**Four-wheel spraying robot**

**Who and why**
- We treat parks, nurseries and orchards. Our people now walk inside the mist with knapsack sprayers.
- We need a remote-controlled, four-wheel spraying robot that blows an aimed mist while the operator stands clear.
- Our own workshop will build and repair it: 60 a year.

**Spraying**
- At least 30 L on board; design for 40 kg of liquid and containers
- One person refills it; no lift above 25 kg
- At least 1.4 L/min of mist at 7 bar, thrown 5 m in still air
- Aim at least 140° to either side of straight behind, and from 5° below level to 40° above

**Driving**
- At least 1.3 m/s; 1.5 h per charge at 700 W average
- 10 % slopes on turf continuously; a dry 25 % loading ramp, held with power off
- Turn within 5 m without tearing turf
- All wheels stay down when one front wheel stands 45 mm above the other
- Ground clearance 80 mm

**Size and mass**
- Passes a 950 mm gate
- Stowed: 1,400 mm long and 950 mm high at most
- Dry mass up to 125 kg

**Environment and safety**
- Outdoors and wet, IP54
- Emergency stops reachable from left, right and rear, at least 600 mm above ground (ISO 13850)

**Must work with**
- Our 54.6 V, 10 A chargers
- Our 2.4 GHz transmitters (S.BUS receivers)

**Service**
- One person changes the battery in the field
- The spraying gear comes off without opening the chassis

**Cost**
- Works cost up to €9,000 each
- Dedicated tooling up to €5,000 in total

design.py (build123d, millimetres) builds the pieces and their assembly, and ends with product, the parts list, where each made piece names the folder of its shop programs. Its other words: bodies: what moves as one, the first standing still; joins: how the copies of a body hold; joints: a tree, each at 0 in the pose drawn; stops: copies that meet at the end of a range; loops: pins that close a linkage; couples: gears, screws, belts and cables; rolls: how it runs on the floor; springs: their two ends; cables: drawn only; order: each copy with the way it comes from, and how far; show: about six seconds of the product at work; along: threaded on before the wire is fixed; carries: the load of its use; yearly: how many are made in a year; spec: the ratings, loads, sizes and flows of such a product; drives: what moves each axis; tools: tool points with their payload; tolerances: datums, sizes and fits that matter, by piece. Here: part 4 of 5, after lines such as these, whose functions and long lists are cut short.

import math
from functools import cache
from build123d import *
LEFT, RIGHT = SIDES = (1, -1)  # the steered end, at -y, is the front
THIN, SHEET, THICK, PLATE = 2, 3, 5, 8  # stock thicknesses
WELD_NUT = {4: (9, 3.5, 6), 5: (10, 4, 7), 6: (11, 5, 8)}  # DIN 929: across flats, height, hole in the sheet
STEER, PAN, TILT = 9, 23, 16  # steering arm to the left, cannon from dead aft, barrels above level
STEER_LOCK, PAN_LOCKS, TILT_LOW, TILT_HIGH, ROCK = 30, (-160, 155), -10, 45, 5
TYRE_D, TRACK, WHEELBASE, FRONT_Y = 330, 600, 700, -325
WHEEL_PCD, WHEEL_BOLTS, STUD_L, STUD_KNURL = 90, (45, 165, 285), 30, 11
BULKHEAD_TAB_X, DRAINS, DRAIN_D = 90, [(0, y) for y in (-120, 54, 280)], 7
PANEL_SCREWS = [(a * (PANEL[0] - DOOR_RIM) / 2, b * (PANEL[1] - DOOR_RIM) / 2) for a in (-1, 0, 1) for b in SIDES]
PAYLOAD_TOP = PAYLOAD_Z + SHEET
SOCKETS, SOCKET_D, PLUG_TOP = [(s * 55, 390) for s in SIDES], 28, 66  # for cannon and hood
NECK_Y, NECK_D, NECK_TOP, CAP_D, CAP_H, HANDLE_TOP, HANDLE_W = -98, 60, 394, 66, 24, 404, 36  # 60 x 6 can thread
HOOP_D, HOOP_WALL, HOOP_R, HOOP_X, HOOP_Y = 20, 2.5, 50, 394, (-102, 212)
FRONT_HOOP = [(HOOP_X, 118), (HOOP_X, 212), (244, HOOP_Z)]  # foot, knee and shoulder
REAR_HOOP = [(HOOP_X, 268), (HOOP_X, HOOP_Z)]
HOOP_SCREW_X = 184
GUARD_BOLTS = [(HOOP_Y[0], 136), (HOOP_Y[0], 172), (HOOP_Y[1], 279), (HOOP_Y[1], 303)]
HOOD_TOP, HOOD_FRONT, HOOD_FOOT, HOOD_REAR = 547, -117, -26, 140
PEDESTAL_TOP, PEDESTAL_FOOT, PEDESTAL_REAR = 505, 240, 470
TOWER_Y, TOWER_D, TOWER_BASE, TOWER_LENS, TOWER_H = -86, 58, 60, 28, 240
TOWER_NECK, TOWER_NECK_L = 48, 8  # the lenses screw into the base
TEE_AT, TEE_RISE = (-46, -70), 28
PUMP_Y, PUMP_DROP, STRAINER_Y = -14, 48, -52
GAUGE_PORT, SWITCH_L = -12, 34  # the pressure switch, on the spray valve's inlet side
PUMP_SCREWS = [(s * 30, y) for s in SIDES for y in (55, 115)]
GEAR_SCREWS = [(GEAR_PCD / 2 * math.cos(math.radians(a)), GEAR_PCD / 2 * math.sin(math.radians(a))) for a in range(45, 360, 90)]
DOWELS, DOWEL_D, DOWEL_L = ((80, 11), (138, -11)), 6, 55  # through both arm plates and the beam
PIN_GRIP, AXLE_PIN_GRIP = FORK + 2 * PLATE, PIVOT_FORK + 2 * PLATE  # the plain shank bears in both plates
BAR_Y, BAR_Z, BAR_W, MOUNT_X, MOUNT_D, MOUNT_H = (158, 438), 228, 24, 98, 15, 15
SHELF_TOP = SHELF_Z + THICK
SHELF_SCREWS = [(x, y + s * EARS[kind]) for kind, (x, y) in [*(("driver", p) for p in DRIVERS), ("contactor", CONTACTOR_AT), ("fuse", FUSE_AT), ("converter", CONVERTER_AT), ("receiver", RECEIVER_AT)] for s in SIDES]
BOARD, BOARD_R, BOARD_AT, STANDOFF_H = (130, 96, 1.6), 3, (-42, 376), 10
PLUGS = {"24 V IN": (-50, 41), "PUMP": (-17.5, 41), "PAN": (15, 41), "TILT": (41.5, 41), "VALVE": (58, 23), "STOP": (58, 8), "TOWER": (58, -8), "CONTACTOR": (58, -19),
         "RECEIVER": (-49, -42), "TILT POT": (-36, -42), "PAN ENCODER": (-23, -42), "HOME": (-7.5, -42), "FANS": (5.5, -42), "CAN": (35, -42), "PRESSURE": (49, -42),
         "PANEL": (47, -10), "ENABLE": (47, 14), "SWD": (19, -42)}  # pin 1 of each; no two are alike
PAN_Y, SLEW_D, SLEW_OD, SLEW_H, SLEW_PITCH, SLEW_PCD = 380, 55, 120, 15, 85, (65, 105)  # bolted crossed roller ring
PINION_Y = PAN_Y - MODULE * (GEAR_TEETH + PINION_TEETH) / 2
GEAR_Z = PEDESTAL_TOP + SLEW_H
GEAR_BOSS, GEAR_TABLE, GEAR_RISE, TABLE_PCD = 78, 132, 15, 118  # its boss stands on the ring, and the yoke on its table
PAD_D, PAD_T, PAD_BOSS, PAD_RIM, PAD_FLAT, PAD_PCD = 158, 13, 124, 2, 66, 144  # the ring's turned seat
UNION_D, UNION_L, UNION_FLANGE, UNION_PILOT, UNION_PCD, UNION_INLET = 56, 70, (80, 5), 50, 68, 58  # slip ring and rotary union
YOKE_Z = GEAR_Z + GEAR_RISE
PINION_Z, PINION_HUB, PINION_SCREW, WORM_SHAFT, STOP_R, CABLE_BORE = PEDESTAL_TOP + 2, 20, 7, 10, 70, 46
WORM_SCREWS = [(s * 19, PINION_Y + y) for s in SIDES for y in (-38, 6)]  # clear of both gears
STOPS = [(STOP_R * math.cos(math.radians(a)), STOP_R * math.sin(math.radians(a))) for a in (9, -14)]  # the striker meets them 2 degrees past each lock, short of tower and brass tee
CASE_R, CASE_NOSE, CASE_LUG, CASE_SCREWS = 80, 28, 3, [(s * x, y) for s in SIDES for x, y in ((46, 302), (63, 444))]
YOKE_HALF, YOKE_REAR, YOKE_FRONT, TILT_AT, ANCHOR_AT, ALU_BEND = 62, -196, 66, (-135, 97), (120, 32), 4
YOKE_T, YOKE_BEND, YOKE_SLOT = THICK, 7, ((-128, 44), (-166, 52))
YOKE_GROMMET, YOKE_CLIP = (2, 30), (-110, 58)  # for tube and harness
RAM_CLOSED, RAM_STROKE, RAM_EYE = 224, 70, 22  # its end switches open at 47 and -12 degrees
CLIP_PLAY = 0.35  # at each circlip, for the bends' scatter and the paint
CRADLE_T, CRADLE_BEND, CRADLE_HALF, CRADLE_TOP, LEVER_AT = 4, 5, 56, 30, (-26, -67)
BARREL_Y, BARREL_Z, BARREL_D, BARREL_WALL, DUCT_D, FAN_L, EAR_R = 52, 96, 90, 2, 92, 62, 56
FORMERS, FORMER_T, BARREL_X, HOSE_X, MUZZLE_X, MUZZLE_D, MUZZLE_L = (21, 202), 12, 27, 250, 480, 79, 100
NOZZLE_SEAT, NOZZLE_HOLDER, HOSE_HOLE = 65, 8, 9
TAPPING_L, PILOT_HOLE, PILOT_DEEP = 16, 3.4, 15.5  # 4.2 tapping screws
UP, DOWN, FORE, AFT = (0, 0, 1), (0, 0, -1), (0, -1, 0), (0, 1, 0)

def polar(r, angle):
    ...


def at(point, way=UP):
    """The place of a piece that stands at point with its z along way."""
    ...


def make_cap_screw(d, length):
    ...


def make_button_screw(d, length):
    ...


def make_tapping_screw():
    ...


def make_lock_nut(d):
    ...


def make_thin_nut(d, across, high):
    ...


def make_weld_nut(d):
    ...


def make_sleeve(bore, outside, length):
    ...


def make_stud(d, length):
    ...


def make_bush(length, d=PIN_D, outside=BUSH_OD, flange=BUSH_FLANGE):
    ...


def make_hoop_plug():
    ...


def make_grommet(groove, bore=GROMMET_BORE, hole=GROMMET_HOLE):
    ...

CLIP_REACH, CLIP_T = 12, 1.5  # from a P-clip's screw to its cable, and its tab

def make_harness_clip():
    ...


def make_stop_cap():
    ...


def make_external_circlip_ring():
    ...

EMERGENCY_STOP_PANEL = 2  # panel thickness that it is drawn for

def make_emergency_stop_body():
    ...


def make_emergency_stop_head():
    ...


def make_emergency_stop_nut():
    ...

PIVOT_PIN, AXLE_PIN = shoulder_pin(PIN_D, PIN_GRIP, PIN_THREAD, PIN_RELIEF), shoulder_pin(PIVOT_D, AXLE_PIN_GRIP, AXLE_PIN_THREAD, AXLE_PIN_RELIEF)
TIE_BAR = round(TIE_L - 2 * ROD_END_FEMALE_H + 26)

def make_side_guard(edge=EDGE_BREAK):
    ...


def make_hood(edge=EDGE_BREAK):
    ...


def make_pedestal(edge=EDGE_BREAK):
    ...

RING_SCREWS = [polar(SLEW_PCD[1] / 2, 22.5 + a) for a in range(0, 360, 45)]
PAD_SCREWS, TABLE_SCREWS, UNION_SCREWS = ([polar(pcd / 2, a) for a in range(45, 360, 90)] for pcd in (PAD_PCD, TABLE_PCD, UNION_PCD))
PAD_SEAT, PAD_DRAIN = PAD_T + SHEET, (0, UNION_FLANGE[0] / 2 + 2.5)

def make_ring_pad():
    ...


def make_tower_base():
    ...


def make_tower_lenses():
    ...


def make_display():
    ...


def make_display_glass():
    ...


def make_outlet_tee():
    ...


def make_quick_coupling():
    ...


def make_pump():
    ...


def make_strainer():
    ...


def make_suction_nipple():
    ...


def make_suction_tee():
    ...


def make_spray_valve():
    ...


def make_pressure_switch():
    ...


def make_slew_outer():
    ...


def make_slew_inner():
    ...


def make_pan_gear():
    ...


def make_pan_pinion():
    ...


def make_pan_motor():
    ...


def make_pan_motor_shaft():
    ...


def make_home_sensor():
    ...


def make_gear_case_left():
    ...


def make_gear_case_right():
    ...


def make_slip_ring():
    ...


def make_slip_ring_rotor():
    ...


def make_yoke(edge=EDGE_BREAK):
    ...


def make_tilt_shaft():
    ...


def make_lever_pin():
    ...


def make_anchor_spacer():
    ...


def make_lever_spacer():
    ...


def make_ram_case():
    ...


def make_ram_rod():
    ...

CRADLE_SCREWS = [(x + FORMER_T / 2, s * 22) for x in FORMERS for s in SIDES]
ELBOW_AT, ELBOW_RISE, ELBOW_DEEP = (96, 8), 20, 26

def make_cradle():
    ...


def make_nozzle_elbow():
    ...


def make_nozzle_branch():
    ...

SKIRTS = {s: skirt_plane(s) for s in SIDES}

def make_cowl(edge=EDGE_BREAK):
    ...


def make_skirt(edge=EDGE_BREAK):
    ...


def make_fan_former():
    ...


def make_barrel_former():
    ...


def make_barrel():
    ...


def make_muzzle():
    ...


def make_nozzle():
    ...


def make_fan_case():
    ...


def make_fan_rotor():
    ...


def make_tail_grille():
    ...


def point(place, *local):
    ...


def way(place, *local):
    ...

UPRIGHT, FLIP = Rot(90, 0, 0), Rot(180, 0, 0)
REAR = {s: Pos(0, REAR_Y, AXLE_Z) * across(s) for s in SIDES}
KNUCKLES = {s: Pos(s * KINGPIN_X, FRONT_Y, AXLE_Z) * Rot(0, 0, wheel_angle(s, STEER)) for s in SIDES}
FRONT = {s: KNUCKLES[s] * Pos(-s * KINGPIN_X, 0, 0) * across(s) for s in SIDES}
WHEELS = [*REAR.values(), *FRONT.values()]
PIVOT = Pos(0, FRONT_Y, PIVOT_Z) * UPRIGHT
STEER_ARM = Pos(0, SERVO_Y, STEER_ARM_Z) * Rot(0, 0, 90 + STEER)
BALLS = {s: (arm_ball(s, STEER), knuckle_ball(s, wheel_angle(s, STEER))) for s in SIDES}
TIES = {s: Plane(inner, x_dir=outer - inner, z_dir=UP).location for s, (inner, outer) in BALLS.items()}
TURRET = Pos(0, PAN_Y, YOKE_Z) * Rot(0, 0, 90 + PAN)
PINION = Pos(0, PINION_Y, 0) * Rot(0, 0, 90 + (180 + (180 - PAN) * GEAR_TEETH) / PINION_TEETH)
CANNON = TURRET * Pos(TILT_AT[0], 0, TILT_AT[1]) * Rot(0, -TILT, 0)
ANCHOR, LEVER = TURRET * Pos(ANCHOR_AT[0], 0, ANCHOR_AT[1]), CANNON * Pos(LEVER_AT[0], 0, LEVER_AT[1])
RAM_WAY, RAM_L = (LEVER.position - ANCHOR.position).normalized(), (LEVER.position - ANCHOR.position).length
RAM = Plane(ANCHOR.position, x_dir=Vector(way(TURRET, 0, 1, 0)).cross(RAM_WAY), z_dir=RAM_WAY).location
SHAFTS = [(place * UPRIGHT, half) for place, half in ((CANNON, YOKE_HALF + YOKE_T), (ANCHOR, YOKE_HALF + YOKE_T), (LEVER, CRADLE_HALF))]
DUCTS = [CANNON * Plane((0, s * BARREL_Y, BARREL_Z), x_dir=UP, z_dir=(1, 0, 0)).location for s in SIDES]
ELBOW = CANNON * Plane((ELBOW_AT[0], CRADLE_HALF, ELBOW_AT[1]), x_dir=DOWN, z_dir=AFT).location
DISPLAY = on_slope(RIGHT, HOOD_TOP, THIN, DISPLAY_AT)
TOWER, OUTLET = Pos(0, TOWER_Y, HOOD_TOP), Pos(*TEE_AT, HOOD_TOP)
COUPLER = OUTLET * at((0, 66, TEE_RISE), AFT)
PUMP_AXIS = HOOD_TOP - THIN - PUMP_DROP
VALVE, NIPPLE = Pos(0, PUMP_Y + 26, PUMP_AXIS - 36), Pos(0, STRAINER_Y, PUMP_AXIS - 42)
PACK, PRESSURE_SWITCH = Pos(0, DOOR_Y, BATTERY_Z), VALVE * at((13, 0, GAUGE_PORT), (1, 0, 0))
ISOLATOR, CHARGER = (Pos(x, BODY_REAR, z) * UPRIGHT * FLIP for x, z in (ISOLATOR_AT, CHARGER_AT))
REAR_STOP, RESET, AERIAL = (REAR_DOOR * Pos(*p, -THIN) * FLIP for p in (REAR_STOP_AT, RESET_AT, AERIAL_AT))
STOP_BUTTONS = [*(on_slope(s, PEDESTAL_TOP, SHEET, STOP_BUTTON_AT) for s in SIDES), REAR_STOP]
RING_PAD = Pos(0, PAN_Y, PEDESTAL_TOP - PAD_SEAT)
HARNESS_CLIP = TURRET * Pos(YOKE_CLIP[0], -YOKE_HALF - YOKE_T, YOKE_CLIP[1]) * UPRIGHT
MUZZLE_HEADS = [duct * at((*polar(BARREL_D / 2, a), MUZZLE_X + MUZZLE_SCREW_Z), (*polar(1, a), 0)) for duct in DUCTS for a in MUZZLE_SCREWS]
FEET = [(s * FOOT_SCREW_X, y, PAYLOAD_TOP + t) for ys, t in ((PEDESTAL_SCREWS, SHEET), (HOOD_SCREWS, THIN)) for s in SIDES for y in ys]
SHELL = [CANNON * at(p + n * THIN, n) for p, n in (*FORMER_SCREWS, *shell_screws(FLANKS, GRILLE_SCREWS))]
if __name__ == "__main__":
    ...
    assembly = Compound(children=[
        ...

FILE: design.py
        *[at((s * HOOP_X, y, half[0][1]), DOWN) * make_hoop_plug() for y, half in zip(HOOP_Y, (FRONT_HOOP, REAR_HOOP)) for s in SIDES],  # Hoop plug
        *[Pos(s * HOOP_SCREW_X, y, PAYLOAD_TOP + HOOP_D) * make_button_screw(6, 30) for y in HOOP_Y for s in SIDES],  # Hoop screw
        *[Plane.YZ.offset(s * (HOOP_X + HOOP_D / 2 + SHEET / 2) - SHEET / 2).location * make_side_guard() for s in SIDES],  # Side guard
        *[at((s * (HOOP_X + HOOP_D / 2 + SHEET), y, z), (s, 0, 0)) * make_button_screw(6, 30) for s in SIDES for y, z in GUARD_BOLTS],  # Guard bolt
        *[at((s * (HOOP_X - HOOP_D / 2), y, z), (-s, 0, 0)) * make_lock_nut(6) for s in SIDES for y, z in GUARD_BOLTS],  # Guard nut
        make_pedestal(),  # Pedestal-1
        *[at((*p, PEDESTAL_TOP - SHEET), DOWN) * make_weld_nut(4) for p in CASE_SCREWS],  # Gear case nut
        RING_PAD * make_ring_pad(),  # Ring pad-1
        *[RING_PAD * Pos(*p, PAD_SEAT) * make_cap_screw(5, 20) for p in PAD_SCREWS],  # Ring pad screw
        RING_PAD * make_slip_ring(),  # Slip ring-1
        RING_PAD * Rot(0, 0, 90 + PAN) * make_slip_ring_rotor(),  # Slip ring rotor-1
        *[RING_PAD * at((*p, -UNION_FLANGE[1]), DOWN) * make_cap_screw(4, 12) for p in UNION_SCREWS],  # Slip ring screw
        make_hood(),  # Hood-1
        *[Pos(p) * make_button_screw(5, 12) for p in FEET],  # Foot screw
        TOWER * make_tower_base(),  # Signal tower base-1
        TOWER * Pos(0, 0, TOWER_BASE) * make_tower_lenses(),  # Signal tower lenses-1
        DISPLAY * make_display(),  # Display-1
        DISPLAY * Pos(0, 0, 3) * make_display_glass(),  # Display glass-1
        *[place * make_emergency_stop_body() for place in STOP_BUTTONS],  # Emergency stop body
        *[place * make_emergency_stop_head() for place in STOP_BUTTONS],  # Emergency stop head
        *[place * Pos(0, 0, EMERGENCY_STOP_PANEL - t) * make_emergency_stop_nut() for place, t in zip(STOP_BUTTONS, (SHEET, SHEET, THIN))],  # Emergency stop nut
        OUTLET * make_outlet_tee(),  # Outlet tee-1
        *[place * FLIP * Pos(0, 0, t) * make_thin_nut(14, 19, 5) for place, t in ((OUTLET, THIN), (ELBOW, CRADLE_T))],  # Tee nut
        COUPLER * make_quick_coupling(),  # Quick coupling-1
        Pos(0, PUMP_Y, HOOD_TOP - THIN) * make_pump(),  # Pump-1
        *[Pos(x, y, HOOD_TOP) * make_button_screw(5, 10) for x, y in PUMP_SCREWS],  # Pump screw
        Pos(0, STRAINER_Y, PUMP_AXIS) * make_strainer(),  # Strainer-1
        NIPPLE * make_suction_nipple(),  # Suction nipple-1
        NIPPLE * Pos(0, 0, -14) * make_suction_tee(),  # Suction tee-1
        VALVE * make_spray_valve(),  # Spray valve-1
        PRESSURE_SWITCH * make_pressure_switch(),  # Pressure switch-1

        Pos(0, PINION_Y, PEDESTAL_TOP - SHEET) * make_pan_motor(),  # Pan motor-1
        PINION * Pos(0, 0, PEDESTAL_TOP - SHEET) * make_pan_motor_shaft(),  # Pan motor shaft-1
        *[Pos(x, y, PEDESTAL_TOP) * make_button_screw(5, 10) for x, y in WORM_SCREWS],  # Pan motor screw
        PINION * Pos(0, 0, PINION_Z) * make_pan_pinion(),  # Pan pinion-1
        PINION * at((WORM_SHAFT / 2 + 5, 0, PINION_Z + PINION_SCREW), (1, 0, 0)) * make_stud(5, 6),  # Set screw-1
        Pos(0, PAN_Y, PEDESTAL_TOP) * make_slew_outer(),  # Slewing ring outer-1
        TURRET * Pos(0, 0, PEDESTAL_TOP - YOKE_Z) * make_slew_inner(),  # Slewing ring inner-1
        *[Pos(x, PAN_Y + y, GEAR_Z - 5.4) * make_cap_screw(5, 20) for x, y in RING_SCREWS],  # Slewing ring screw
        *[RING_PAD * Pos(*p) * FLIP * make_cap_screw(8, 30) for p in STOPS],  # Stop screw
        *[Pos(x, PAN_Y + y, PEDESTAL_TOP) * make_stop_cap() for x, y in STOPS],  # Pan buffer
        Pos(-STOP_R, PAN_Y, PEDESTAL_TOP) * make_home_sensor(),  # Home sensor-1
        RING_PAD * Pos(-STOP_R, 0) * FLIP * make_thin_nut(8, 13, 4),  # Sensor nut-1
        TURRET * Pos(0, 0, -GEAR_RISE) * make_pan_gear(),  # Pan gear-1
        TURRET * Pos(0, STOP_R, 1 - GEAR_RISE) * FLIP * make_cap_screw(5, 10),  # Striker screw-1
        Pos(0, PAN_Y, PEDESTAL_TOP) * make_gear_case_left(),  # Gear case left-1
        Pos(0, PAN_Y, PEDESTAL_TOP) * make_gear_case_right(),  # Gear case right-1
        *[Pos(*p, PEDESTAL_TOP + CASE_LUG) * make_button_screw(4, 10) for p in CASE_SCREWS],  # Gear case screw
        TURRET * make_yoke(),  # Yoke-1
        *[TURRET * Pos(*polar(SLEW_PCD[0] / 2, 22.5 + a), YOKE_T) * make_button_screw(5, 30) for a in range(0, 360, 45)],  # Yoke screw
        *[TURRET * Pos(*p, YOKE_T) * make_button_screw(5, 16) for p in TABLE_SCREWS],  # Table screw
        *[TURRET * at((YOKE_GROMMET[0], s * (YOKE_HALF + YOKE_T / 2), YOKE_GROMMET[1]), AFT) * make_grommet(YOKE_T) for s in SIDES],  # Yoke grommet
        HARNESS_CLIP * make_harness_clip(),  # Harness clip-1
        HARNESS_CLIP * Pos(0, 0, CLIP_T) * make_button_screw(5, 8),  # Harness clip screw-1
        *[place * make_tilt_shaft() for place, _ in SHAFTS[:2]],  # Tilt shaft
        SHAFTS[2][0] * make_lever_pin(),  # Lever pin-1
        *[place * flip * Pos(0, 0, half + CLIP_PLAY + 0.05) * make_external_circlip_ring() for place, half in SHAFTS for flip in (Pos(), FLIP)],  # Shaft circlip
        *[SHAFTS[0][0] * flip * Pos(0, 0, CRADLE_HALF) * make_bush(5) for flip in (Pos(), FLIP)],  # Tilt bush
        *[SHAFTS[0][0] * flip * Pos(0, 0, CRADLE_HALF + 1.2) * make_sleeve(12.2, 20, 4.5) for flip in (Pos(), FLIP)],  # Tilt spacer
        *[SHAFTS[1][0] * flip * Pos(0, 0, RAM_EYE / 2 + 0.2) * make_anchor_spacer() for flip in (Pos(), FLIP)],  # Anchor spacer
        *[SHAFTS[2][0] * flip * Pos(0, 0, RAM_EYE / 2 + 0.2) * make_lever_spacer() for flip in (Pos(), FLIP)],  # Lever spacer
        RAM * make_ram_case(),  # Tilt actuator-1
        RAM * Pos(0, 0, RAM_L) * make_ram_rod(),  # Tilt actuator rod-1
        CANNON * make_cradle(),  # Cradle-1
        ELBOW * make_nozzle_elbow(),  # Nozzle elbow-1
        ELBOW * Pos(0, 0, -ELBOW_DEEP) * make_nozzle_branch(),  # Nozzle branch-1
        CANNON * make_fan_former(),  # Fan former-1
        CANNON * make_barrel_former(),  # Barrel former-1
        *[CANNON * at((x, y, CRADLE_TOP - CRADLE_T), DOWN) * make_tapping_screw() for x, y in CRADLE_SCREWS],  # Cradle screw
        *[duct * Pos(0, 0, FORMERS[0]) * make_fan_case() for duct in DUCTS],  # Fan
        *[duct * Pos(0, 0, FORMERS[0]) * make_fan_rotor() for duct in DUCTS],  # Fan rotor
        *[duct * Pos(s * EAR_R, 0, FORMERS[0] - 4) * FLIP * make_tapping_screw() for duct in DUCTS for s in SIDES],  # Fan screw
        *[duct * Pos(0, 0, BARREL_X) * make_barrel() for duct in DUCTS],  # Barrel
        *[duct * at(((BARREL_WALL - BARREL_D) / 2 + 0.2, 0, HOSE_X), (1, 0, 0)) * make_grommet(BARREL_WALL + 0.4, 6, HOSE_HOLE) for duct in DUCTS],  # Hose grommet
        *[duct * Pos(0, 0, MUZZLE_X) * make_muzzle() for duct in DUCTS],  # Muzzle
        *[place * make_tapping_screw() for place in MUZZLE_HEADS],  # Muzzle screw
        *[duct * Pos(0, 0, MUZZLE_X + NOZZLE_SEAT) * make_nozzle() for duct in DUCTS],  # Nozzle
        *[duct * Pos(0, 0, MUZZLE_X + NOZZLE_SEAT - NOZZLE_HOLDER) * FLIP * make_thin_nut(10, 16, 5) for duct in DUCTS],  # Nozzle nut
        CANNON * make_cowl(),  # Cowl-1
        CANNON * SKIRTS[LEFT].location * Pos(0, 0, THIN) * FLIP * make_skirt(),  # Skirt-1
        CANNON * SKIRTS[RIGHT].location * make_skirt(),  # Skirt-2
        CANNON * make_tail_grille(),  # Tail grille-1
        *[place * make_tapping_screw() for place in SHELL],  # Shell screw
    ])


def some(name, *numbers):
    return [f"{name}-{k}" for k in numbers]


def every(name, last, first=1):
    return some(name, *range(first, last + 1))


def share(name, k, each):
    """The copies of the k-th wheel or side, counted from 1."""
    return every(name, k * each, (k - 1) * each + 1)


def made(name, material, finish, **more):
    return {name: {"folder": name.lower().replace(" ", "_"), "material": material, "finish": finish, **more}}


def unit(name, material, finish, grams, *threads, **more):
    return {"bought": name, "material": material, "finish": finish, "grams": grams, **({"threads": list(threads)} if threads else {}), **more}


def male(d, pitch, start, end):
    return {"male": True, "d": d, "pitch": pitch, "from": start, "to": end}


def female(d, pitch, start, end):
    return {**male(d, pitch, start, end), "male": False}


def on_z(thread, d, pitch, low, high):
    return thread(d, pitch, (0, 0, low), (0, 0, high))


def put(copies, source=UP, travel=40):
    return {"put": [copies] if isinstance(copies, str) else copies, "from": source, "travel": travel}


def lead(copies, *moves):
    return {"put": [copies] if isinstance(copies, str) else copies, "path": list(moves)}


def group(name, first, *steps):
    return {"group": name, "steps": [{"put": [first] if isinstance(first, str) else first}, *steps]}


def times(vector, factor):
    return tuple(v * factor for v in vector)


def hinge(name, on, moves, place, axis=(0, 0, 1), **more):
    return {"name": name, "type": "hinge", "on": on, "moves": moves, "at": point(place, 0, 0, 0), "axis": way(place, *axis), **more}


def run(d, finish, *stops):
    """A cable or hose through points; a point that doesn't lie on the chassis starts with its body."""
    frames = {"chassis": Pos(), "turret": TURRET, "cannon": CANNON, "actuator": RAM}
    stops = [p if isinstance(p[0], str) else ("chassis", *p) for p in stops]
    points = [Vector(point(frames[body], *p)) for body, *p in stops]
    legs = [(b - a).normalized() for a, b in zip(points, points[1:])]
    ways = [(a + b).normalized() for a, b in zip([legs[0], *legs], [*legs, legs[-1]])]
    return {"d": d, "finish": finish, "through": [[stop[0], tuple(p), tuple(round(v, 3) for v in w)] for stop, p, w in zip(stops, points, ways)]}


def plug(name):
    """The two points of a lead that rises from a plug on the board."""
    x, y = (a + b for a, b in zip(BOARD_AT, PLUGS[name]))
    return [(x, y, SHELF_TOP + STANDOFF_H + rise) for rise in (8, 24)]


STEEL, TOUGH, ALU, ALU_BAR = "mild steel S235", "alloy steel 42CrMo4", "aluminium 5052-H32", "aluminium 6061-T6"  # 42CrMo4 is bought hardened and tempered
PALE, BLACK, GREY = "#d9ded8 paint", "#222325 paint", "#74767e paint"
NAMES, FRAMES = {LEFT: "left", RIGHT: "right"}, {LEFT: "Door frame-1", RIGHT: "Hatch frame-1"}
DRIVE = "brushless servo gear motor 48 V 400 W 3000 rpm, 30 N m out of its right-angle planetary gearbox 30:1, spring-applied brake 1.5 N m, encoder"
STEERING = "brushless servo gear motor 48 V 200 W 3000 rpm, right-angle planetary gearbox 50:1, absolute encoder"
WORM = "self-locking worm gear motor 24 V 30 W, 100:1, 30 rpm, 3 N m, encoder"
ACTUATOR = "electric linear actuator 24 V, 500 N, 15 mm/s, stroke 70, self-locking, with end switches and potentiometer"
FAN = "sealed brushless motor with ducted fan 90 mm, 48 V 250 W, 16000 rpm, built-in controller with Hall sensors, inlet guard"
CANNON_LINK, HOOD_LINK = (f"circular connector 28 mm, {poles}, keyed, IP68, socket and plug" for poles in ("12 poles 10 A", "26 poles 5 A"))
TOWER_LAMP, E_STOP = "LED signal tower 58 mm, 24 V 4 W, two tiers and buzzer", "emergency stop button 22 mm, 40 mm head, twist release, 2 NC, IP67 front and rear, potted lead"
SLEWING, ROD_END, METER = "bolted crossed roller bearing 55 x 120 x 15, static 29.5 kN", "female rod end M8, right-hand, bore 8, 10 kN", "panel battery meter 22 mm, 48 V 0.3 W"
WHEEL, CAN = "pneumatic wheel 13 x 5.00-6, 330 mm, tubeless tyre on a steel rim, 120 kg", "HDPE jerrycan 17 L, neck 60, with vented cap, self-sealing push-in union 6 mm, and push-in outlet 8 mm on a dip tube with float shut-off foot valve"
UNION = "slip ring with rotary union, 56 mm, IP65: 12 circuits 10 A, one stainless passage for liquid, 10 bar, push-in 8 mm"
WHEEL_BEARING = "sealed ball bearing 6204-2RS C3, 20 x 47 x 14, dynamic 13.5 kN, static 6.55 kN"
BARREL_M22 = on_z(male, 22, 1.5, -13, 0)
GEARBOX_HOLES = [female(5, 0.8, (x, y, 0), (x, y, -11)) for x, y in GEAR_SCREWS]
FASTENERS = {  # zinc plated; machine screws that have no lock nut get medium thread lock
    "ISO4762 M3x6": ["Board screw"], "ISO4762 M3x8": ["Standoff screw"], "ISO4762 M4x12": ["Slip ring screw"], "ISO4762 M5x10": ["Striker screw"], "ISO4762 M5x12": ["Steering servo screw"],
    "ISO4762 M5x20": ["Slewing ring screw", "Ring pad screw"], "ISO4762 M5x25": ["Drive motor screw", "Rail screw"], "ISO4762 M6x8": ["Lock stop screw"], "ISO4762 M6x16": ["Battery screw"], "ISO4762 M6x25": ["Spring post screw"],
    "ISO4762 M8x25": ["Housing screw"], "ISO4762 M8x30": ["Rod end screw", "Stop screw", "Pinch screw"], "ISO4762 M8x70": ["Arm bolt"], f"ISO2338 {DOWEL_D}x{DOWEL_L}": ["Arm dowel"], "ISO7380 M4x8": ["Unit screw"],
    "ISO7380 M4x10": ["Hatch screw", "Panel screw", "Shelf screw", "Deck screw", "Gear case screw"], "ISO7380 M5x8": ["Payload screw", "Harness clip screw"], "ISO7380 M5x10": ["Pump screw", "Pan motor screw"],
    "ISO7380 M5x12": ["Foot screw"], "ISO7380 M5x16": ["Table screw"], "ISO7380 M5x30": ["Yoke screw"], "ISO7380 M6x30": ["Hoop screw", "Guard bolt"],
    "ISO7380 M6x40": ["Tray bolt"], "ISO4026 M5x6": ["Set screw"], f"TAPPING 4.2x{TAPPING_L}": ["Muzzle screw", "Cradle screw", "Fan screw", "Shell screw"], f"ROD M8x{TIE_BAR}": ["Tie rod"],
    "ISO7040 M6": ["Tray nut", "Guard nut"], "ISO7040 M8": ["Arm nut"], "ISO7040 M10": ["Wheel nut", "Pivot nut"], "ISO7040 M16": ["Axle nut", "Axle pin nut"], "ISO4035 M8": ["Jam nut"],
    "ISO4035 M8x1": ["Aerial nut", "Sensor nut"], "ISO4035 M10x1": ["Nozzle nut"], "ISO7089 M10": ["Pivot washer"], "ISO7089 M16": ["Hub washer", "Axle pin washer"]}

PIECES = {
    **made("Floor", STEEL, PALE), **made("Outrigger", STEEL, PALE), **made("Side wall left", STEEL, PALE), **made("Side wall right", STEEL, PALE), **made("Axle pad", STEEL, PALE),
    **made("Front bulkhead", STEEL, PALE), **made("Rear bulkhead", STEEL, PALE), **made("Battery tray", STEEL, PALE), **made("Shelf bar", STEEL, PALE), **made("Hatch", STEEL, BLACK),
    **made("Hatch frame", STEEL, PALE), **made("Panel frame", STEEL, PALE), **made("Rear panel", STEEL, BLACK), **made("Hatch gasket", "foam", "black rubber"), **made("Panel gasket", "foam", "black rubber"),
    **made("Door frame", STEEL, PALE), **made("Door gasket", "foam", "black rubber"), **made("Battery door", STEEL, BLACK),
    **made("Post pad", STEEL, "#35363a paint"), **made("Box front", STEEL, "#35363a paint"), **made("Rock stop", STEEL, "#35363a paint"),
    **made("Ring pad", ALU_BAR, "aluminium", threads=[female(8, 1, (-STOP_R, 0, 0), (-STOP_R, 0, PAD_T))]), **made("Axle pin", TOUGH, "zinc steel", threads=[on_z(male, 16, 2, AXLE_PIN[-1][1], -AXLE_PIN_GRIP)]),
    **made("Steering box", STEEL, "#35363a paint"), **made("Front cheek", STEEL, "#35363a paint"), **made("Rear cheek", STEEL, "#35363a paint"), **made("Deck", ALU, "#35363a paint"),
    **made("Rail", "aluminium 6063-T6", "aluminium"), **made("Payload plate", STEEL, BLACK), **made("Bearing housing", ALU_BAR, "aluminium"),
    **made("Half shaft", TOUGH, "blackened steel"), **made("Coupling", TOUGH, "blackened steel"), **made("Rear hub", "steel C45", "zinc steel"), **made("Front hub", ALU_BAR, "aluminium"),
    **made("Steering arm", TOUGH, "zinc steel"), **made("Spring post", "acetal (POM)", "black plastic"), **made("Axle spring", "spring steel", "blackened steel"),
    **made("Axle beam", ALU_BAR, BLACK), **made("Pivot pin", TOUGH, "zinc steel", threads=[on_z(male, 10, 1.5, PIVOT_PIN[-1][1], -PIN_GRIP)]), **made("Kingpin arm", STEEL, BLACK),
    **made("Knuckle left", TOUGH, "zinc steel"), **made("Knuckle right", TOUGH, "zinc steel"), **made("Spindle", TOUGH, "zinc steel"),
    **made("Shelf", ALU, "aluminium"), **made("Control board", "FR4", "green"),
    **made("Can tray", STEEL, BLACK), **made("Can pad", "rubber EPDM", "black rubber"), **made("Front hoop", "structural steel S355", BLACK), **made("Rear hoop", "structural steel S355", BLACK), **made("Side guard", STEEL, "#2c2426 paint"),
    **made("Pedestal", STEEL, GREY), **made("Hood", STEEL, GREY), **made("Pan pinion", "steel C45", "blackened steel"), **made("Pan gear", ALU_BAR, "aluminium"),
    **made("Gear case left", "PA12", "black plastic"), **made("Gear case right", "PA12", "black plastic"),
    **made("Yoke", ALU, BLACK), **made("Tilt shaft", "stainless steel 303", "stainless steel"), **made("Lever pin", "steel C45", "zinc steel"),
    **made("Anchor spacer", ALU_BAR, "aluminium"), **made("Lever spacer", ALU_BAR, "aluminium"), **made("Cradle", ALU, "#35363a paint"), **made("Fan former", "PA12", "black plastic"),
    **made("Barrel former", "PA12", "black plastic"), **made("Barrel", "aluminium 6063-T6", "#303234 paint"),
    **made("Muzzle", "PA12", "#303234 plastic"), **made("Cowl", ALU, "#c9b47e paint"), **made("Skirt", ALU, "#d02012 paint"), **made("Tail grille", "PA12", "black plastic"),
    **{name: {"bought": size, "finish": "zinc steel"} for size, names in FASTENERS.items() for name in names},
    **{f"Wheel bearing {side} ring": unit(WHEEL_BEARING, "bearing steel", "ground steel", grams) for side, grams in (("inner", 36), ("outer", 74))},
    **{name: unit(f"hexagon weld nut DIN 929 M{d}", "mild steel", "bright steel", grams, on_z(female, d, pitch, WELD_NUT[d][1], -0.7))
       for names, d, pitch, grams in ((["Deck nut", "Gear case nut"], 4, 0.7, 1.2), (["Rail nut", "Foot nut"], 5, 0.8, 1.7), (["Hoop nut", "Battery nut"], 6, 1, 2.5)) for name in names},
    "Spindle pin": unit("slotted spring pin ISO 8752 6 x 30, heavy duty, 26.04 kN", "spring steel", "oiled spring steel", 3.9),
    "Pan buffer": unit("rubber end cap 8 x 14, EPDM", "rubber", "black rubber", 2),
    "Tube plug": unit("tube plug 30 x 30", "LDPE", "black plastic", 5), "Hoop plug": unit("round tube plug 20", "LDPE", "black plastic", 1.2),
    "Hose grommet": unit("rubber grommet, bore 6, for a 9 hole in 2 mm sheet, EPDM", "rubber", "black rubber", 0.6),
    **{f"{name} grommet": unit(f"rubber grommet, bore 8, for a 12 hole in {t} mm sheet, EPDM", "rubber", "black rubber", 1) for name, t in (("Battery", SHEET), ("Yoke", YOKE_T))},
    "Drain valve": unit("duckbill drain grommet for a 7 hole in 2 mm sheet, EPDM", "rubber", "black rubber", 0.4), "Harness clip": unit("P-clip for 8 mm cable, M5, nylon", "PA6", "black plastic", 1),
    "Door screw": unit("knurled thumb screw DIN 464 M4 x 10", "stainless steel", "stainless steel", 8, on_z(male, 4, 0.7, -10, 0)),
    "Wheel stud": unit("press-in wheel stud M10 x 30, knurled for a 10.5 hole, grade 10.9", "alloy steel", "zinc steel", 27, on_z(male, 10, 1.5, -STUD_L, -STUD_KNURL - 1)),
    "Bore circlip": unit("bore circlip DIN 472 47 x 1.75, groove 49.5 x 1.85", "spring steel", "blackened steel", 6.5),
    "Shaft circlip": unit("shaft circlip DIN 471 12 x 1, groove 11.5 x 1.1", "spring steel", "blackened steel", 0.5),
    "Lip seal": unit("rotary shaft seal 30 x 47 x 7, type AS, nbr", "rubber", "black rubber", 16),
    "Coupling key": unit("parallel key DIN6885 A 5 x 5 x 22, steel C45", "steel C45", "bright steel", 4.1),
    "Hub key": unit("parallel key DIN6885 A 6 x 6 x 25, steel C45", "steel C45", "bright steel", 6.7),
    "Drive motor": unit(DRIVE, "aluminium and steel", "black paint", 3700, *GEARBOX_HOLES), "Drive motor shaft": unit(DRIVE, "steel", "steel", 60),
    "Steering servo": unit(STEERING, "aluminium and steel", "black paint", 2700, *GEARBOX_HOLES), "Steering servo shaft": unit(STEERING, "steel", "steel", 60),
    "Rim": unit(WHEEL, "steel", "#151517 paint", 1500), "Tyre": unit(WHEEL, "rubber", "#3e403e rubber", 1900),
    **{name: unit(f"flanged plain bush 12 x 14 x {length}, flange 20, plastic", "filled pa6 with solid lubricant", "dark grey plastic", 0.9) for name, length in (("Kingpin bush", 12), ("Tilt bush", 5))},
    "Pivot bush": unit("flanged plain bush ISO 3547 20 x 23 x 16.5, flange 30, steel-backed bronze and PTFE, 250 MPa static", "steel", "bright steel", 16),
    "Bearing spacer": unit("spacer sleeve 20.2 x 26 x 16", "steel", "zinc steel", 26), "Ball spacer": unit("spacer sleeve 8.2 x 12 x 4", "steel", "zinc steel", 2),
    "Tilt spacer": unit("spacer sleeve 12.2 x 20 x 4.5", "stainless steel", "stainless steel", 7),
    "Rod end": unit(ROD_END, "zinc steel", "zinc steel", 33, on_z(female, 8, 1.25, -36, -20)), "Rod end ball": unit(ROD_END, "bearing steel", "chrome", 10),
    "Battery": unit("slide-in lithium battery pack 48 V 30 Ah, with protection board and thermistor", "aluminium", "#24489a paint", 11000),
    "Battery plug": unit("power plug 2 poles 90 A, keyed", "PA6", "yellow plastic", 20),
    "Shelf mount": unit("rubber buffer mount 15 x 15 M4, stud and tapped hole", "rubber and steel", "black rubber", 8, on_z(male, 4, 0.7, -8, 0), on_z(female, 4, 0.7, MOUNT_H, MOUNT_H - 6)),
    "Servo driver": unit("servo driver 48 V, 15 A, 30 A peak, CAN, two-channel safe torque off, brake output with a 24 V input of its own", "aluminium", "black paint", 320),
    "Contactor": unit("contactor 100 A, coil 24 V 4 W, with precharge resistor", "PBT", "black plastic", 330),
    "Fuse box": unit("fuse box, main fuse 60 A, eight branch fuses and minus bar", "PBT", "black plastic", 90),
    "Converter": unit("dc-dc converter 48 V to 24 V, 20 A", "aluminium", "aluminium", 290),
    "Receiver": unit("radio receiver 2.4 GHz, S.BUS, 5 V 0.3 W, with socket for an outside aerial", "ABS", "black plastic", 18),
    "Standoff": unit("hexagon standoff M3 x 10, female-female, 5.5 across flats, brass", "brass", "brass", 1.8, on_z(female, 3, 0.5, 0, 5), on_z(female, 3, 0.5, 10, 5)),
    "Isolator": unit("battery isolator switch 48 V 100 A", "PA6", "red plastic", 90, BARREL_M22),
    "Charge socket": unit("charge socket 54.6 V 10 A, with cap", "PA6", "black plastic", 30, BARREL_M22),
    "Reset button": unit("push button 22 mm, momentary, 2 NO, 24 V 3 A, IP67", "PA6", "blue plastic", 25, BARREL_M22),
    "Aerial": unit("aerial 2.4 GHz, bulkhead mount", "TPE", "black plastic", 14, on_z(male, 8, 1, -12, 0)),
    "Panel nut": unit("panel nut M22 x 1.5", "PA6", "grey plastic", 3, on_z(female, 22, 1.5, 0, 5)),
    **{f"{side} socket": unit(name, "PA6", "black plastic", 24, on_z(male, SOCKET_D, 1.5, -12, 0), on_z(male, 30, 1.5, 16, 3)) for side, name in (("Cannon", CANNON_LINK), ("Hood", HOOD_LINK))},
    **{f"{side} plug": unit(name, "PA6", "black plastic", 45, on_z(female, 30, 1.5, 4, 16)) for side, name in (("Cannon", CANNON_LINK), ("Hood", HOOD_LINK))},
    "Socket nut": unit("panel nut M28 x 1.5", "PA6", "grey plastic", 3, on_z(female, SOCKET_D, 1.5, 0, 5)),
    "Slot nut": unit("T-slot nut for profile, slot 6, M5", "mild steel", "zinc steel", 3, on_z(female, 5, 0.8, 1, -3.6)),
    **{f"Can {side}": unit(CAN, "HDPE", "#ecebe8 plastic", 1100, male(NECK_D, 6, (0, NECK_Y, NECK_TOP), (0, NECK_Y, NECK_TOP - CAP_H))) for side in NAMES.values()},
    "Can outlet": unit(CAN, "brass and PE", "brass", 55), "Can union": unit(CAN, "brass", "brass", 18),
    "Can cap": unit(CAN, "PP", "#ecebe8 plastic", 22, on_z(female, NECK_D, 6, 3 - CAP_H, 0)),
    "Signal tower base": unit(TOWER_LAMP, "aluminium", "aluminium", 150, BARREL_M22, on_z(female, TOWER_NECK, 1.5, TOWER_BASE, TOWER_BASE - TOWER_NECK_L - 2)),
    "Signal tower lenses": unit(TOWER_LAMP, "PC", "white plastic", 190, on_z(male, TOWER_NECK, 1.5, -TOWER_NECK_L, 0)),
    "Display": unit(METER, "PC", "black plastic", 22, BARREL_M22), "Display glass": unit(METER, "PC", "#4f93d8 plastic", 2),
    "Emergency stop body": unit(E_STOP, "PA6", "black plastic", 42, on_z(male, 22, 1.5, -13, -0.5)), "Emergency stop head": unit(E_STOP, "PA6", "red plastic", 14),
    "Emergency stop nut": unit(E_STOP, "PA6", "grey plastic", 4, on_z(female, 22, 1.5, -8, -2)),
    "Outlet tee": unit("bulkhead tee M14 x 1.5 with test port, push-in 8 mm, 20 bar", "brass", "brass", 240, on_z(male, 14, 1.5, -12, 0), female(14, 1.5, (0, 66, TEE_RISE), (0, 54, TEE_RISE))),
    "Tee nut": unit("bulkhead nut M14 x 1.5", "brass", "brass", 7, on_z(female, 14, 1.5, 0, 5)),
    "Quick coupling": unit("quick coupling, push-in 8 mm, 20 bar", "brass", "brass", 260, on_z(male, 14, 1.5, -10, 0)),
    "Pump": unit("diaphragm pump 24 V 80 W, 2 L/min at 7 bar, with relief bypass and pressure switch", "PP and steel", "black plastic", 1100,
                 *(female(5, 0.8, (x, y - PUMP_Y, 0), (x, y - PUMP_Y, -10)) for x, y in PUMP_SCREWS),
                 female(18, 1.5, (0, 0, -PUMP_DROP), (0, 12, -PUMP_DROP)), female(18, 1.5, (0, 26, -PUMP_DROP - 36), (0, 26, -PUMP_DROP - 24))),
    "Strainer": unit("suction strainer, 80 mesh", "PP", "#6c7470 plastic", 70, male(18, 1.5, (0, PUMP_Y - STRAINER_Y + 10, 0), (0, PUMP_Y - STRAINER_Y, 0)), on_z(female, 18, 1.5, -42, -30)),
    "Suction nipple": unit("reducing nipple M18 x 1.5 to M14 x 1.5", "brass", "brass", 50, on_z(male, 18, 1.5, 10, 0), on_z(female, 14, 1.5, -14, -4)),
    "Suction tee": unit("push-in tee for 8 mm tube, M14 x 1.5", "PP", "white plastic", 9, on_z(male, 14, 1.5, 8, 0)),
    "Spray valve": unit("solenoid valve 2/2, normally closed, 24 V 6 W, 10 bar, gauge port, push-in outlet 8 mm", "stainless steel 316", "black plastic", 190,
                        on_z(male, 18, 1.5, 10, 0), female(10, 1, (13, 0, GAUGE_PORT), (5, 0, GAUGE_PORT))),
    "Pressure switch": unit("pressure switch M10 x 1, closes over 2 bar, 24 V, IP67", "stainless steel 316", "stainless steel", 45, on_z(male, 10, 1, -7, 0)),
    "Slip ring": unit(UNION, "aluminium and stainless steel 316", "black paint", 420), "Slip ring rotor": unit(UNION, "stainless steel 316 and PBT", "stainless steel", 280),
    "Pan motor": unit(WORM, "zinc alloy", "zinc alloy", 720, *(female(5, 0.8, (x, y - PINION_Y, 0), (x, y - PINION_Y, -9)) for x, y in WORM_SCREWS)), "Pan motor shaft": unit(WORM, "steel", "steel", 34),
    "Slewing ring outer": unit(SLEWING, "bearing steel", "ground steel", 631),
    "Slewing ring inner": unit(SLEWING, "bearing steel", "ground steel", 369, *(female(5, 0.8, (*p, SLEW_H), (*p, 0)) for p in (polar(SLEW_PCD[0] / 2, 22.5 + a) for a in range(0, 360, 45)))),
    "Home sensor": unit("inductive home switch M8, range 2 mm, 24 V 0.2 W", "stainless steel", "stainless steel", 14, on_z(male, 8, 1, 10, -24)),
    "Tilt actuator": unit(ACTUATOR, "aluminium and zinc", "black paint", 700), "Tilt actuator rod": unit(ACTUATOR, "stainless steel", "chrome", 250),
    "Nozzle elbow": unit("push-in bulkhead elbow M14 x 1.5, 8 mm, 16 bar", "stainless steel 316", "stainless steel", 55, on_z(male, 14, 1.5, -13, 0)),
    "Nozzle branch": unit("plug-in Y, stem 8 mm to twice 6 mm push-in, 10 bar", "PP", "white plastic", 6),
    "Fan": unit(FAN, "aluminium", "black paint", 380), "Fan rotor": unit(FAN, "PA6-GF30", "grey plastic", 70),
    "Nozzle": unit("anti-drip hollow-cone bulkhead nozzle with screw-on tip, 0.8 L/min at 7 bar, push-in 6 mm", "stainless steel 316", "stainless steel", 22, on_z(male, 10, 1, -14, 0)),
}

BODIES = {"chassis": []}
JOINTS = [hinge("axle rock", "chassis", "axle", PIVOT, range=[-ROCK, ROCK]), hinge("steer", "chassis", "steering arm", STEER_ARM, range=[-STEER_LOCK - STEER, STEER_LOCK - STEER])]
WELDS = {  # MIG fillets: tight all round on the steering box, which is coated dark in a pass of its own; elsewhere stitched, and sealed before coating. The cheeks are reamed in line afterwards; weld nuts are projection welded
    "Floor-1": ["Side wall left-1", "Side wall right-1", "Front bulkhead-1", "Rear bulkhead-1", *every("Axle pad", 2)], "Rear bulkhead-1": ["Panel frame-1", *every("Axle pad", 2)], "Shelf bar-2": every("Axle pad", 2),
    "Steering box-1": ["Box front-1", "Front bulkhead-1", "Front cheek-1", "Rear cheek-1", *every("Post pad", 2), *every("Rock stop", 2)], "Rear cheek-1": every("Rock stop", 2), "Box front-1": every("Deck nut", 5),
    "Battery tray-1": [*every("Outrigger", 2), "Side wall right-1", *every("Battery nut", 2)], "Payload plate-1": [*every("Foot nut", len(FEET)), *every("Hoop nut", 4)], "Pedestal-1": every("Gear case nut", 4),
    **{f"Side wall {NAMES[s]}-1": [*every("Outrigger", 2), f"Axle pad-{k}", *every("Shelf bar", 2), "Front bulkhead-1", "Rear bulkhead-1", "Steering box-1", FRAMES[s], *share("Rail nut", k, 4)] for k, s in enumerate(SIDES, 1)}}
JOINS = [[a, b, "weld"] for a, bs in WELDS.items() for b in bs]
JOINS += [[f"{door} gasket-1", f"{door} frame-1", "glue"] for door in ("Panel", "Hatch", "Door")] + [[valve, "Floor-1", "snap"] for valve in every("Drain valve", len(DRAINS))]
JOINS += [[stud, hub, "press"] for k, hub in enumerate((*every("Rear hub", 2), *every("Front hub", 2)), 1) for stud in share("Wheel stud", k, 3)] + [[dowel, "Axle beam-1", "press"] for dowel in every("Arm dowel", 4)]
JOINS += [["Steering arm-1", "Steering servo shaft-1", "clamp"], ["Battery plug-1", "Battery-1", "press"]]
JOINS += [["Nozzle branch-1", "Nozzle elbow-1", "press"]]  # the elbow's collet grips the stem
JOINS += [[f"Tube plug-{k}", f"Outrigger-{2 - k % 2}", "press"] for k in range(1, 5)] + [["Display glass-1", "Display-1", "glue"]]
JOINS += [[f"Shaft circlip-{k}", shaft, "snap"] for k, shaft in enumerate((name for name in ("Tilt shaft-1", "Tilt shaft-2", "Lever pin-1") for _ in SIDES), 1)]
JOINS += [[f"Bore circlip-{k}", bore, "snap"] for k, bore in enumerate((*every("Bearing housing", 2), *every("Front hub", 2)), 1)]
BODIES["axle"] = ["Axle beam-1", *every("Pivot bush", 2), *every("Kingpin arm", 4), *every("Arm bolt", 6), *every("Arm nut", 6), *every("Arm dowel", 4), *(c for n in ("Pivot pin", "Pivot washer", "Pivot nut", "Lock stop screw") for c in every(n, 2))]
BODIES["steering arm"] = ["Steering servo shaft-1", "Steering arm-1", "Pinch screw-1", *(c for n in ("Rod end ball", "Ball spacer", "Rod end screw") for c in some(n, 1, 3))]
LOOPS = []
for k, s in enumerate(SIDES, 1):
    side, rolling = NAMES[s], lambda w: [f"Rim-{w}", f"Tyre-{w}", *share("Wheel stud", w, 3), *share("Wheel nut", w, 3)]
    BODIES[f"rear wheel {side}"] = [*rolling(k), *share("Wheel bearing inner ring", k, 2), *(f"{n}-{k}" for n in ("Half shaft", "Coupling key", "Hub key", "Coupling", "Drive motor shaft", "Rear hub", "Hub washer", "Axle nut"))]
    BODIES[f"knuckle {side}"] = [f"Knuckle {side}-1", f"Spindle-{k}", f"Spindle pin-{k}", f"Bearing spacer-{k}", f"Hub washer-{k + 2}", f"Axle nut-{k + 2}", *share("Kingpin bush", k, 2), *share("Wheel bearing inner ring", k + 2, 2),
                                 *(f"{n}-{2 * k}" for n in ("Rod end ball", "Ball spacer", "Rod end screw"))]
    BODIES[f"front wheel {side}"] = [*rolling(k + 2), f"Front hub-{k}", f"Bore circlip-{k + 2}", *share("Wheel bearing outer ring", k + 2, 2)]
    BODIES[f"tie rod {side}"] = [f"Tie rod-{k}", *share("Rod end", k, 2), *share("Jam nut", k, 2)]
    BODIES[f"fan {side}"] = [f"Fan rotor-{k}"]
    JOINTS += [hinge(f"rear wheel {side}", "chassis", f"rear wheel {side}", REAR[s] * Pos(0, 0, TRACK / 2), (0, 0, s)),
               hinge(f"kingpin {side}", "axle", f"knuckle {side}", KNUCKLES[s]),
               hinge(f"front wheel {side}", f"knuckle {side}", f"front wheel {side}", FRONT[s] * Pos(0, 0, TRACK / 2), (0, 0, s)),
               {**hinge(f"tie rod {side}", "steering arm", f"tie rod {side}", TIES[s]), "type": "ball"}]
    LOOPS += [{"between": [f"tie rod {side}", f"knuckle {side}"], "type": "ball", "at": tuple(BALLS[s][1]), "axis": UP}]
    JOINS += [[f"Spindle-{k}", f"Knuckle {side}-1", "press"], [f"Pivot bush-{k}", "Axle beam-1", "press"], [f"Tilt bush-{k}", "Cradle-1", "press"], [f"Lip seal-{k}", f"Bearing housing-{k}", "press"],
              *([f"Barrel-{k}", seat, "glue"] for seat in ("Fan former-1", "Barrel former-1")), [f"Can pad-{k}", f"Can tray-{k}", "glue"],
              [f"Hoop plug-{k}", "Front hoop-1", "press"], [f"Hoop plug-{k + 2}", "Rear hoop-1", "press"], [f"Hose grommet-{k}", f"Barrel-{k}", "snap"],
              [f"Battery grommet-{k}", "Battery tray-1", "snap"], [f"Yoke grommet-{k}", "Yoke-1", "snap"], [f"Pan buffer-{k}", f"Stop screw-{k}", "press"], [f"Spindle pin-{k}", f"Knuckle {side}-1", "press"],
              [f"Can {side}-1", f"Can pad-{k}", "rests"], *([bush, f"Knuckle {side}-1", "press"] for bush in share("Kingpin bush", k, 2)),
              *([ring, f"Half shaft-{k}", "press"] for ring in share("Wheel bearing inner ring", k, 2)), *([ring, f"Front hub-{k}", "press"] for ring in share("Wheel bearing outer ring", k + 2, 2)),
              *([ring, f"Bearing housing-{k}", "press"] for ring in share("Wheel bearing outer ring", k, 2))]
BODIES["pinion"] = ["Pan pinion-1", "Pan motor shaft-1", "Set screw-1"]
BODIES["turret"] = ["Slewing ring inner-1", "Pan gear-1", "Striker screw-1", "Yoke-1", *every("Yoke screw", 8), *every("Tilt shaft", 2), *every("Shaft circlip", 4), *every("Tilt spacer", 2), *every("Anchor spacer", 2),
                    "Slip ring rotor-1", *every("Table screw", 4), *every("Yoke grommet", 2), "Harness clip-1", "Harness clip screw-1"]
BODIES["actuator"], BODIES["actuator rod"] = ["Tilt actuator-1"], ["Tilt actuator rod-1"]
BODIES["cannon"] = ["Cradle-1", "Lever pin-1", "Nozzle elbow-1", "Nozzle branch-1", "Tee nut-2", "Fan former-1", "Barrel former-1", "Cowl-1", "Tail grille-1", *some("Shaft circlip", 5, 6), *every("Shell screw", len(SHELL)),
                    *(c for n in ("Tilt bush", "Lever spacer", "Fan", "Barrel", "Hose grommet", "Muzzle", "Nozzle", "Nozzle nut", "Skirt") for c in every(n, 2)), *(c for n in ("Cradle screw", "Fan screw", "Muzzle screw") for c in every(n, 4))]
JOINTS += [hinge("pan", "chassis", "turret", TURRET, range=[lock - PAN for lock in PAN_LOCKS]), hinge("pan pinion", "chassis", "pinion", PINION * Pos(0, 0, PINION_Z)),
           hinge("tilt", "turret", "cannon", CANNON, FORE, range=[TILT_LOW - TILT, TILT_HIGH - TILT]), hinge("actuator swing", "turret", "actuator", ANCHOR, AFT),
           {**hinge("actuator stroke", "actuator", "actuator rod", RAM), "type": "slide", "range": [RAM_CLOSED - RAM_L, RAM_CLOSED + RAM_STROKE - RAM_L]},
           *(hinge(f"fan {NAMES[s]}", "cannon", f"fan {NAMES[s]}", duct) for s, duct in zip(SIDES, DUCTS))]
LOOPS += [{"between": ["actuator rod", "cannon"], "at": point(LEVER, 0, 0, 0), "axis": way(LEVER, *AFT)}]


def bearing(n):
    return [f"Wheel bearing inner ring-{n}", f"Wheel bearing outer ring-{n}"]


def rear_drive(k, s):
    out, inward = (s, 0, 0), (-s, 0, 0)
    return [group(f"half shaft {k}", f"Half shaft-{k}", put(bearing(2 * k - 1), inward, 60), put(bearing(2 * k), out, 100), put([f"Coupling key-{k}", f"Hub key-{k}"], FORE, 20), put(f"Coupling-{k}", inward)),
            group(f"rear axle {k}", f"Bearing housing-{k}", put(f"@half shaft {k}", out, 140), put(f"Bore circlip-{k}", out, 90), put(f"Lip seal-{k}", out, 80)),
            put(f"@rear axle {k}", out), put(share("Housing screw", k, 4), out, 140),
            lead([f"Drive motor-{k}", f"Drive motor shaft-{k}"], times(inward, 56), (0, 0, 260)), put(share("Drive motor screw", k, 4), out, 140),
            group(f"rear hub {k}", f"Rear hub-{k}", put(share("Wheel stud", k, 3), inward)), put(f"@rear hub {k}", out, 90), put(f"Hub washer-{k}", out), put(f"Axle nut-{k}", out)]


def front_corner(k, s):
    out, inward = way(FRONT[s], *UP), way(FRONT[s], *DOWN)
    return [group(f"front hub {k}", f"Front hub-{k}", put(bearing(2 * k + 3), out, 60), put(f"Bearing spacer-{k}", out, 50), put(bearing(2 * k + 4), out), put(f"Bore circlip-{k + 2}", out), put(share("Wheel stud", k + 2, 3), inward)),
            group(f"knuckle {k}", f"Knuckle {NAMES[s]}-1", put(f"Kingpin bush-{2 * k - 1}"), put(f"Kingpin bush-{2 * k}", DOWN), put(f"Spindle-{k}", out), put(f"Spindle pin-{k}", way(FRONT[s], 1, 0, 0))),
            put(f"@knuckle {k}", out, 120), put(f"Pivot pin-{k}", UP, 80), put(f"Pivot washer-{k}", DOWN), put(f"Pivot nut-{k}", DOWN), put(f"@front hub {k}", out, 90), put(f"Hub washer-{k + 2}", out), put(f"Axle nut-{k + 2}", out)]


def tie_rod(k, s):
    inner, outer, out, inward = 2 * k - 1, 2 * k, way(TIES[s], 1, 0, 0), way(TIES[s], -1, 0, 0)
    return [group(f"tie rod {k}", f"Tie rod-{k}", put(f"Jam nut-{inner}", inward), put(f"Jam nut-{outer}", out), put([f"Rod end-{inner}", f"Rod end ball-{inner}"], inward), put([f"Rod end-{outer}", f"Rod end ball-{outer}"], out)),
            lead(f"@tie rod {k}", (0, 24, 0), (0, 0, -200)), lead(f"Ball spacer-{inner}", (0, 30, 0), (0, 0, -200)), lead(f"Ball spacer-{outer}", (0, 30, 0), (0, 0, -200)), put(f"Rod end screw-{inner}", DOWN), put(f"Rod end screw-{outer}")]


def wheel(k):
    out = way(WHEELS[k - 1], *UP)
    return [put([f"Rim-{k}", f"Tyre-{k}"], out, 130), put(share("Wheel nut", k, 3), out, 90)]


def fitting(copies, nut, place, reach=50):
    """A fitting goes through its panel, and its nut on from behind."""
    return [put(copies, way(place, *UP), reach), put(nut, way(place, *DOWN), reach)]


def stop_button(k):
    return fitting([f"Emergency stop body-{k}", f"Emergency stop head-{k}"], f"Emergency stop nut-{k}", STOP_BUTTONS[k - 1], 45)


def cross_pin(copy, k):
    place = SHAFTS[k - 1][0]
    return [put(copy, way(place, *UP), 200), put(f"Shaft circlip-{2 * k - 1}", way(place, *UP)), put(f"Shaft circlip-{2 * k}", way(place, *DOWN))]


AHEAD, BACK, ABOVE, BELOW, PORT, STARBOARD = (way(CANNON, *v) for v in ((1, 0, 0), (-1, 0, 0), UP, DOWN, AFT, FORE))
CAN_BAY = ((0, 43, 0), (0, 0, 400))  # up between the hoops
ORDER = [
    *(group(f"wall {NAMES[s]}", f"Side wall {NAMES[s]}-1", put(FRAMES[s], (-s, 0, 0)), put(share("Rail nut", k, 4), DOWN)) for k, s in enumerate(SIDES, 1)),
    group("rear bulkhead", "Rear bulkhead-1", put("Panel frame-1", FORE)), group("battery tray", "Battery tray-1", put(every("Battery nut", 2), (-1, 0, 0))),
    group("box front", "Box front-1", put(every("Deck nut", 2), AFT), put(every("Deck nut", 5, 3), DOWN)),
    group("steering box", "Steering box-1", put("Rear cheek-1", DOWN), put(every("Rock stop", 2), DOWN, 80), put("Front cheek-1", DOWN), put(every("Post pad", 2), UP, 120), put("@box front", FORE)),
    {"put": ["Floor-1"]}, put(every("Outrigger", 2)), put("@wall right"), lead("@battery tray", (10, 0, 0), (0, 0, 60)), put(every("Shelf bar", 2), (1, 0, 0)), lead("@wall left", (30, 0, 0), (0, 0, 240)),
    put("Front bulkhead-1", UP, 250), put(every("Axle pad", 2), AFT, 160), put("@rear bulkhead", AFT), put("@steering box", FORE, 120),
    put(every("Drain valve", len(DRAINS)), DOWN), put(every("Battery grommet", 2), (1, 0, 0), 20), *(put(part, (-1, 0, 0)) for part in ("Hatch gasket-1", "Hatch-1", every("Hatch screw", 4))),

    *fitting("Isolator-1", "Panel nut-1", ISOLATOR), *fitting("Charge socket-1", "Panel nut-2", CHARGER),
    *(step for k, s in enumerate(SIDES, 1) for step in (put(share("Tube plug", k, 2), (s, 0, 0)), *rear_drive(k, s))),
    {**lead("Steering arm-1", (0, 39, 0), (0, 0, -200)), "turn": {"at": point(STEER_ARM, 0, 0, 0), "axis": UP, "angle": -STEER}},
    put(["Steering servo-1", "Steering servo shaft-1"], UP, 150), put(every("Steering servo screw", 4), DOWN, 90), put("Pinch screw-1", way(STEER_ARM, *AFT)),
    put(every("Spring post", 2), DOWN), put(every("Spring post screw", 2), UP, 120), put(every("Axle spring", 2), DOWN, 60),
    group("axle", "Axle beam-1", put("Pivot bush-1", FORE), put("Pivot bush-2", AFT), put(some("Kingpin arm", 1, 2)), put(every("Lock stop screw", 2), DOWN), put(some("Kingpin arm", 3, 4), DOWN),
          put(every("Arm dowel", 4), UP, 60), put(every("Arm bolt", 6), UP, 80), put(every("Arm nut", 6), DOWN)),
    put("@axle", DOWN, 60), put("Axle pin-1", FORE, 90), put("Axle pin washer-1", AFT, 30), put("Axle pin nut-1", AFT, 30),
    *(step for k, s in enumerate(SIDES, 1) for step in (*front_corner(k, s), *tie_rod(k, s))),
    group("electrics", "Shelf-1", put([*every("Servo driver", 3), "Contactor-1", "Fuse box-1", "Converter-1", "Receiver-1"]), put(every("Unit screw", len(SHELF_SCREWS)), UP, 90),
          put(every("Standoff", 4)), put(every("Standoff screw", 4), DOWN), put("Control board-1"), put(every("Board screw", 4))),
    put(every("Shelf mount", 4), UP, 120), put("@electrics", UP, 100), put(every("Shelf screw", 4), UP, 100),
    put(every("Can tray", 2), UP, 60), put(every("Tray bolt", 4), DOWN, 50), put(every("Tray nut", 4)), put(every("Can pad", 2)),
    group("deck", "Deck-1", put(["Cannon socket-1", "Hood socket-1"]), put(every("Socket nut", 2), DOWN)),
    put("@deck"), put(every("Deck screw", 2), FORE), put(every("Deck screw", 5, 3)),  # the deck is bedded on sealant that stays soft
    group("rear panel", "Rear panel-1", *stop_button(3), *fitting("Reset button-1", "Panel nut-5", RESET), *fitting("Aerial-1", "Aerial nut-1", AERIAL)),
    put("Panel gasket-1", AFT), put("@rear panel", AFT, 50), put(every("Panel screw", len(PANEL_SCREWS)), AFT),  # first the deck's leads are plugged in through its opening
    put(every("Rail", 2)), put(every("Rail screw", 8)), *(put(some("Slot nut", k, k + 3), AFT, 560) for k in (1, 2, 3)),
    group("payload plate", "Payload plate-1", put([*every("Foot nut", len(FEET)), *every("Hoop nut", 4)], DOWN)), put("@payload plate"), put(some("Payload screw", 1, 4)),
    put(["Front hoop-1", "Rear hoop-1"], UP, 280), put(every("Hoop screw", 4)), put(every("Hoop plug", 4), DOWN, 20),
    *(step for k, s in enumerate(SIDES, 1) for step in (put(f"Side guard-{k}", (s, 0, 0)), put(share("Guard bolt", k, 4), (s, 0, 0)), put(share("Guard nut", k, 4), (-s, 0, 0), 20))),
    group("pan gear", "Pan gear-1", put("Striker screw-1", DOWN)),
    group("pedestal", "Pedestal-1", put(every("Gear case nut", 4), DOWN), put("Ring pad-1", DOWN), put(every("Ring pad screw", 4)),
          put(["Pan motor-1", "Pan motor shaft-1"], DOWN, 170), put(some("Pan motor screw", 1, 3)), put("Pan pinion-1"), put("Set screw-1", way(PINION, 1, 0, 0)),
          put(["Slewing ring outer-1", "Slewing ring inner-1"]), put(every("Slewing ring screw", 8)), put(every("Stop screw", 2), DOWN), put(every("Pan buffer", 2)),
          put("Home sensor-1", DOWN, 30), put("Sensor nut-1", DOWN, 30), put("@pan gear"), put(some("Pan motor screw", 2, 4)),  # the backlash is set, then all four are tightened
          put("Gear case left-1", (1, 0, 0), 100), put("Gear case right-1", (-1, 0, 0), 100), put(every("Gear case screw", 4)), put("Yoke-1"), put([*every("Yoke screw", 8), *every("Table screw", 4)]),
          put(["Slip ring-1", "Slip ring rotor-1"], DOWN, 190), put(every("Slip ring screw", 4), DOWN), *stop_button(1), *stop_button(2),
          put("Yoke grommet-1", PORT), put(["Yoke grommet-2", "Harness clip-1"], STARBOARD), put("Harness clip screw-1", STARBOARD)),
    put("@pedestal"), put(every("Foot screw", 6)), put(some("Payload screw", 2, 3, 5, 6), UP, 70),
    group("pump", "Pump-1", put("Strainer-1", FORE), put("Suction nipple-1", DOWN), put("Suction tee-1", DOWN), put("Spray valve-1", DOWN), put("Pressure switch-1", (1, 0, 0))),
    group("hood", "Hood-1", *fitting(["Signal tower base-1", "Signal tower lenses-1"], "Panel nut-3", TOWER), *fitting(["Display-1", "Display glass-1"], "Panel nut-4", DISPLAY),
          *fitting("Outlet tee-1", "Tee nut-1", OUTLET, 30), put("Quick coupling-1", AFT), put("@pump", DOWN, 190), put(every("Pump screw", 4))),
    put("@hood", UP, 60), put(every("Foot screw", 10, 7)), lead(["Cannon plug-1", "Hood plug-1"], (0, 0, 24), (0, 140, 0)),
    lead("Battery-1", (250, 0, 0), (0, 43, 0), (56, 0, 0), (0, 0, 400)),  # with the left can lifted out, the pack is changed through its door
    lead(every("Battery screw", 2), (130, 0, 0), *CAN_BAY), lead("Battery plug-1", (130, 0, 0), *CAN_BAY), *(lead(part, (22, 0, 0), (0, 0, 22), (60, 0, 0), *CAN_BAY) for part in ("Door gasket-1", "Battery door-1")),
    lead(some("Door screw", 1, 3, 5), (80, 0, 0), *CAN_BAY), lead(some("Door screw", 2, 4, 6), (14, 0, 0), (0, 0, 40), (66, 0, 0), *CAN_BAY),
    *(put([f"Can {NAMES[s]}-1", f"Can outlet-{k}", f"Can union-{k}"], UP, 260) for k, s in enumerate(SIDES, 1)), put(every("Can cap", 2)),
    *(group(f"muzzle {k}", f"Muzzle-{k}", put(f"Nozzle-{k}", AHEAD, 80), put(f"Nozzle nut-{k}", BACK, 80)) for k in (1, 2)),
    group("cannon", "Cradle-1", put(["Fan former-1", "Barrel former-1"], ABOVE), put(every("Cradle screw", 4), BELOW), put([*every("Fan", 2), *every("Fan rotor", 2)], BACK, 70), put(every("Fan screw", 4), BACK, 80),
          put(every("Barrel", 2), AHEAD, 200), put(every("Hose grommet", 2), BELOW, 20),
          put("@muzzle 1", AHEAD), put("@muzzle 2", AHEAD), *(put(f"Muzzle screw-{k}", way(place, *UP)) for k, place in enumerate(MUZZLE_HEADS, 1)), put("Tilt bush-1", STARBOARD), put("Tilt bush-2", PORT),
          *fitting("Nozzle elbow-1", "Tee nut-2", ELBOW, 30), put("Nozzle branch-1", STARBOARD, 20),
          put(["Tilt actuator-1", "Tilt actuator rod-1"], BELOW, 60), put(every("Lever spacer", 2), BELOW), *cross_pin("Lever pin-1", 3),
          put("Cowl-1", ABOVE, 120), put("Tail grille-1", BELOW, 170), *(put(f"Skirt-{k}", way(CANNON, *SKIRTS[s].z_dir)) for k, s in enumerate(SIDES, 1)),
          *(put(f"Shell screw-{k}", way(place, *UP)) for k, place in enumerate(SHELL, 1))),
    put("@cannon", UP, 130), put(every("Tilt spacer", 2), way(TURRET, -1, 0, 0), 70), *cross_pin("Tilt shaft-1", 1), put(every("Anchor spacer", 2), DOWN), *cross_pin("Tilt shaft-2", 2),
    *(step for k in range(1, 5) for step in wheel(k))]
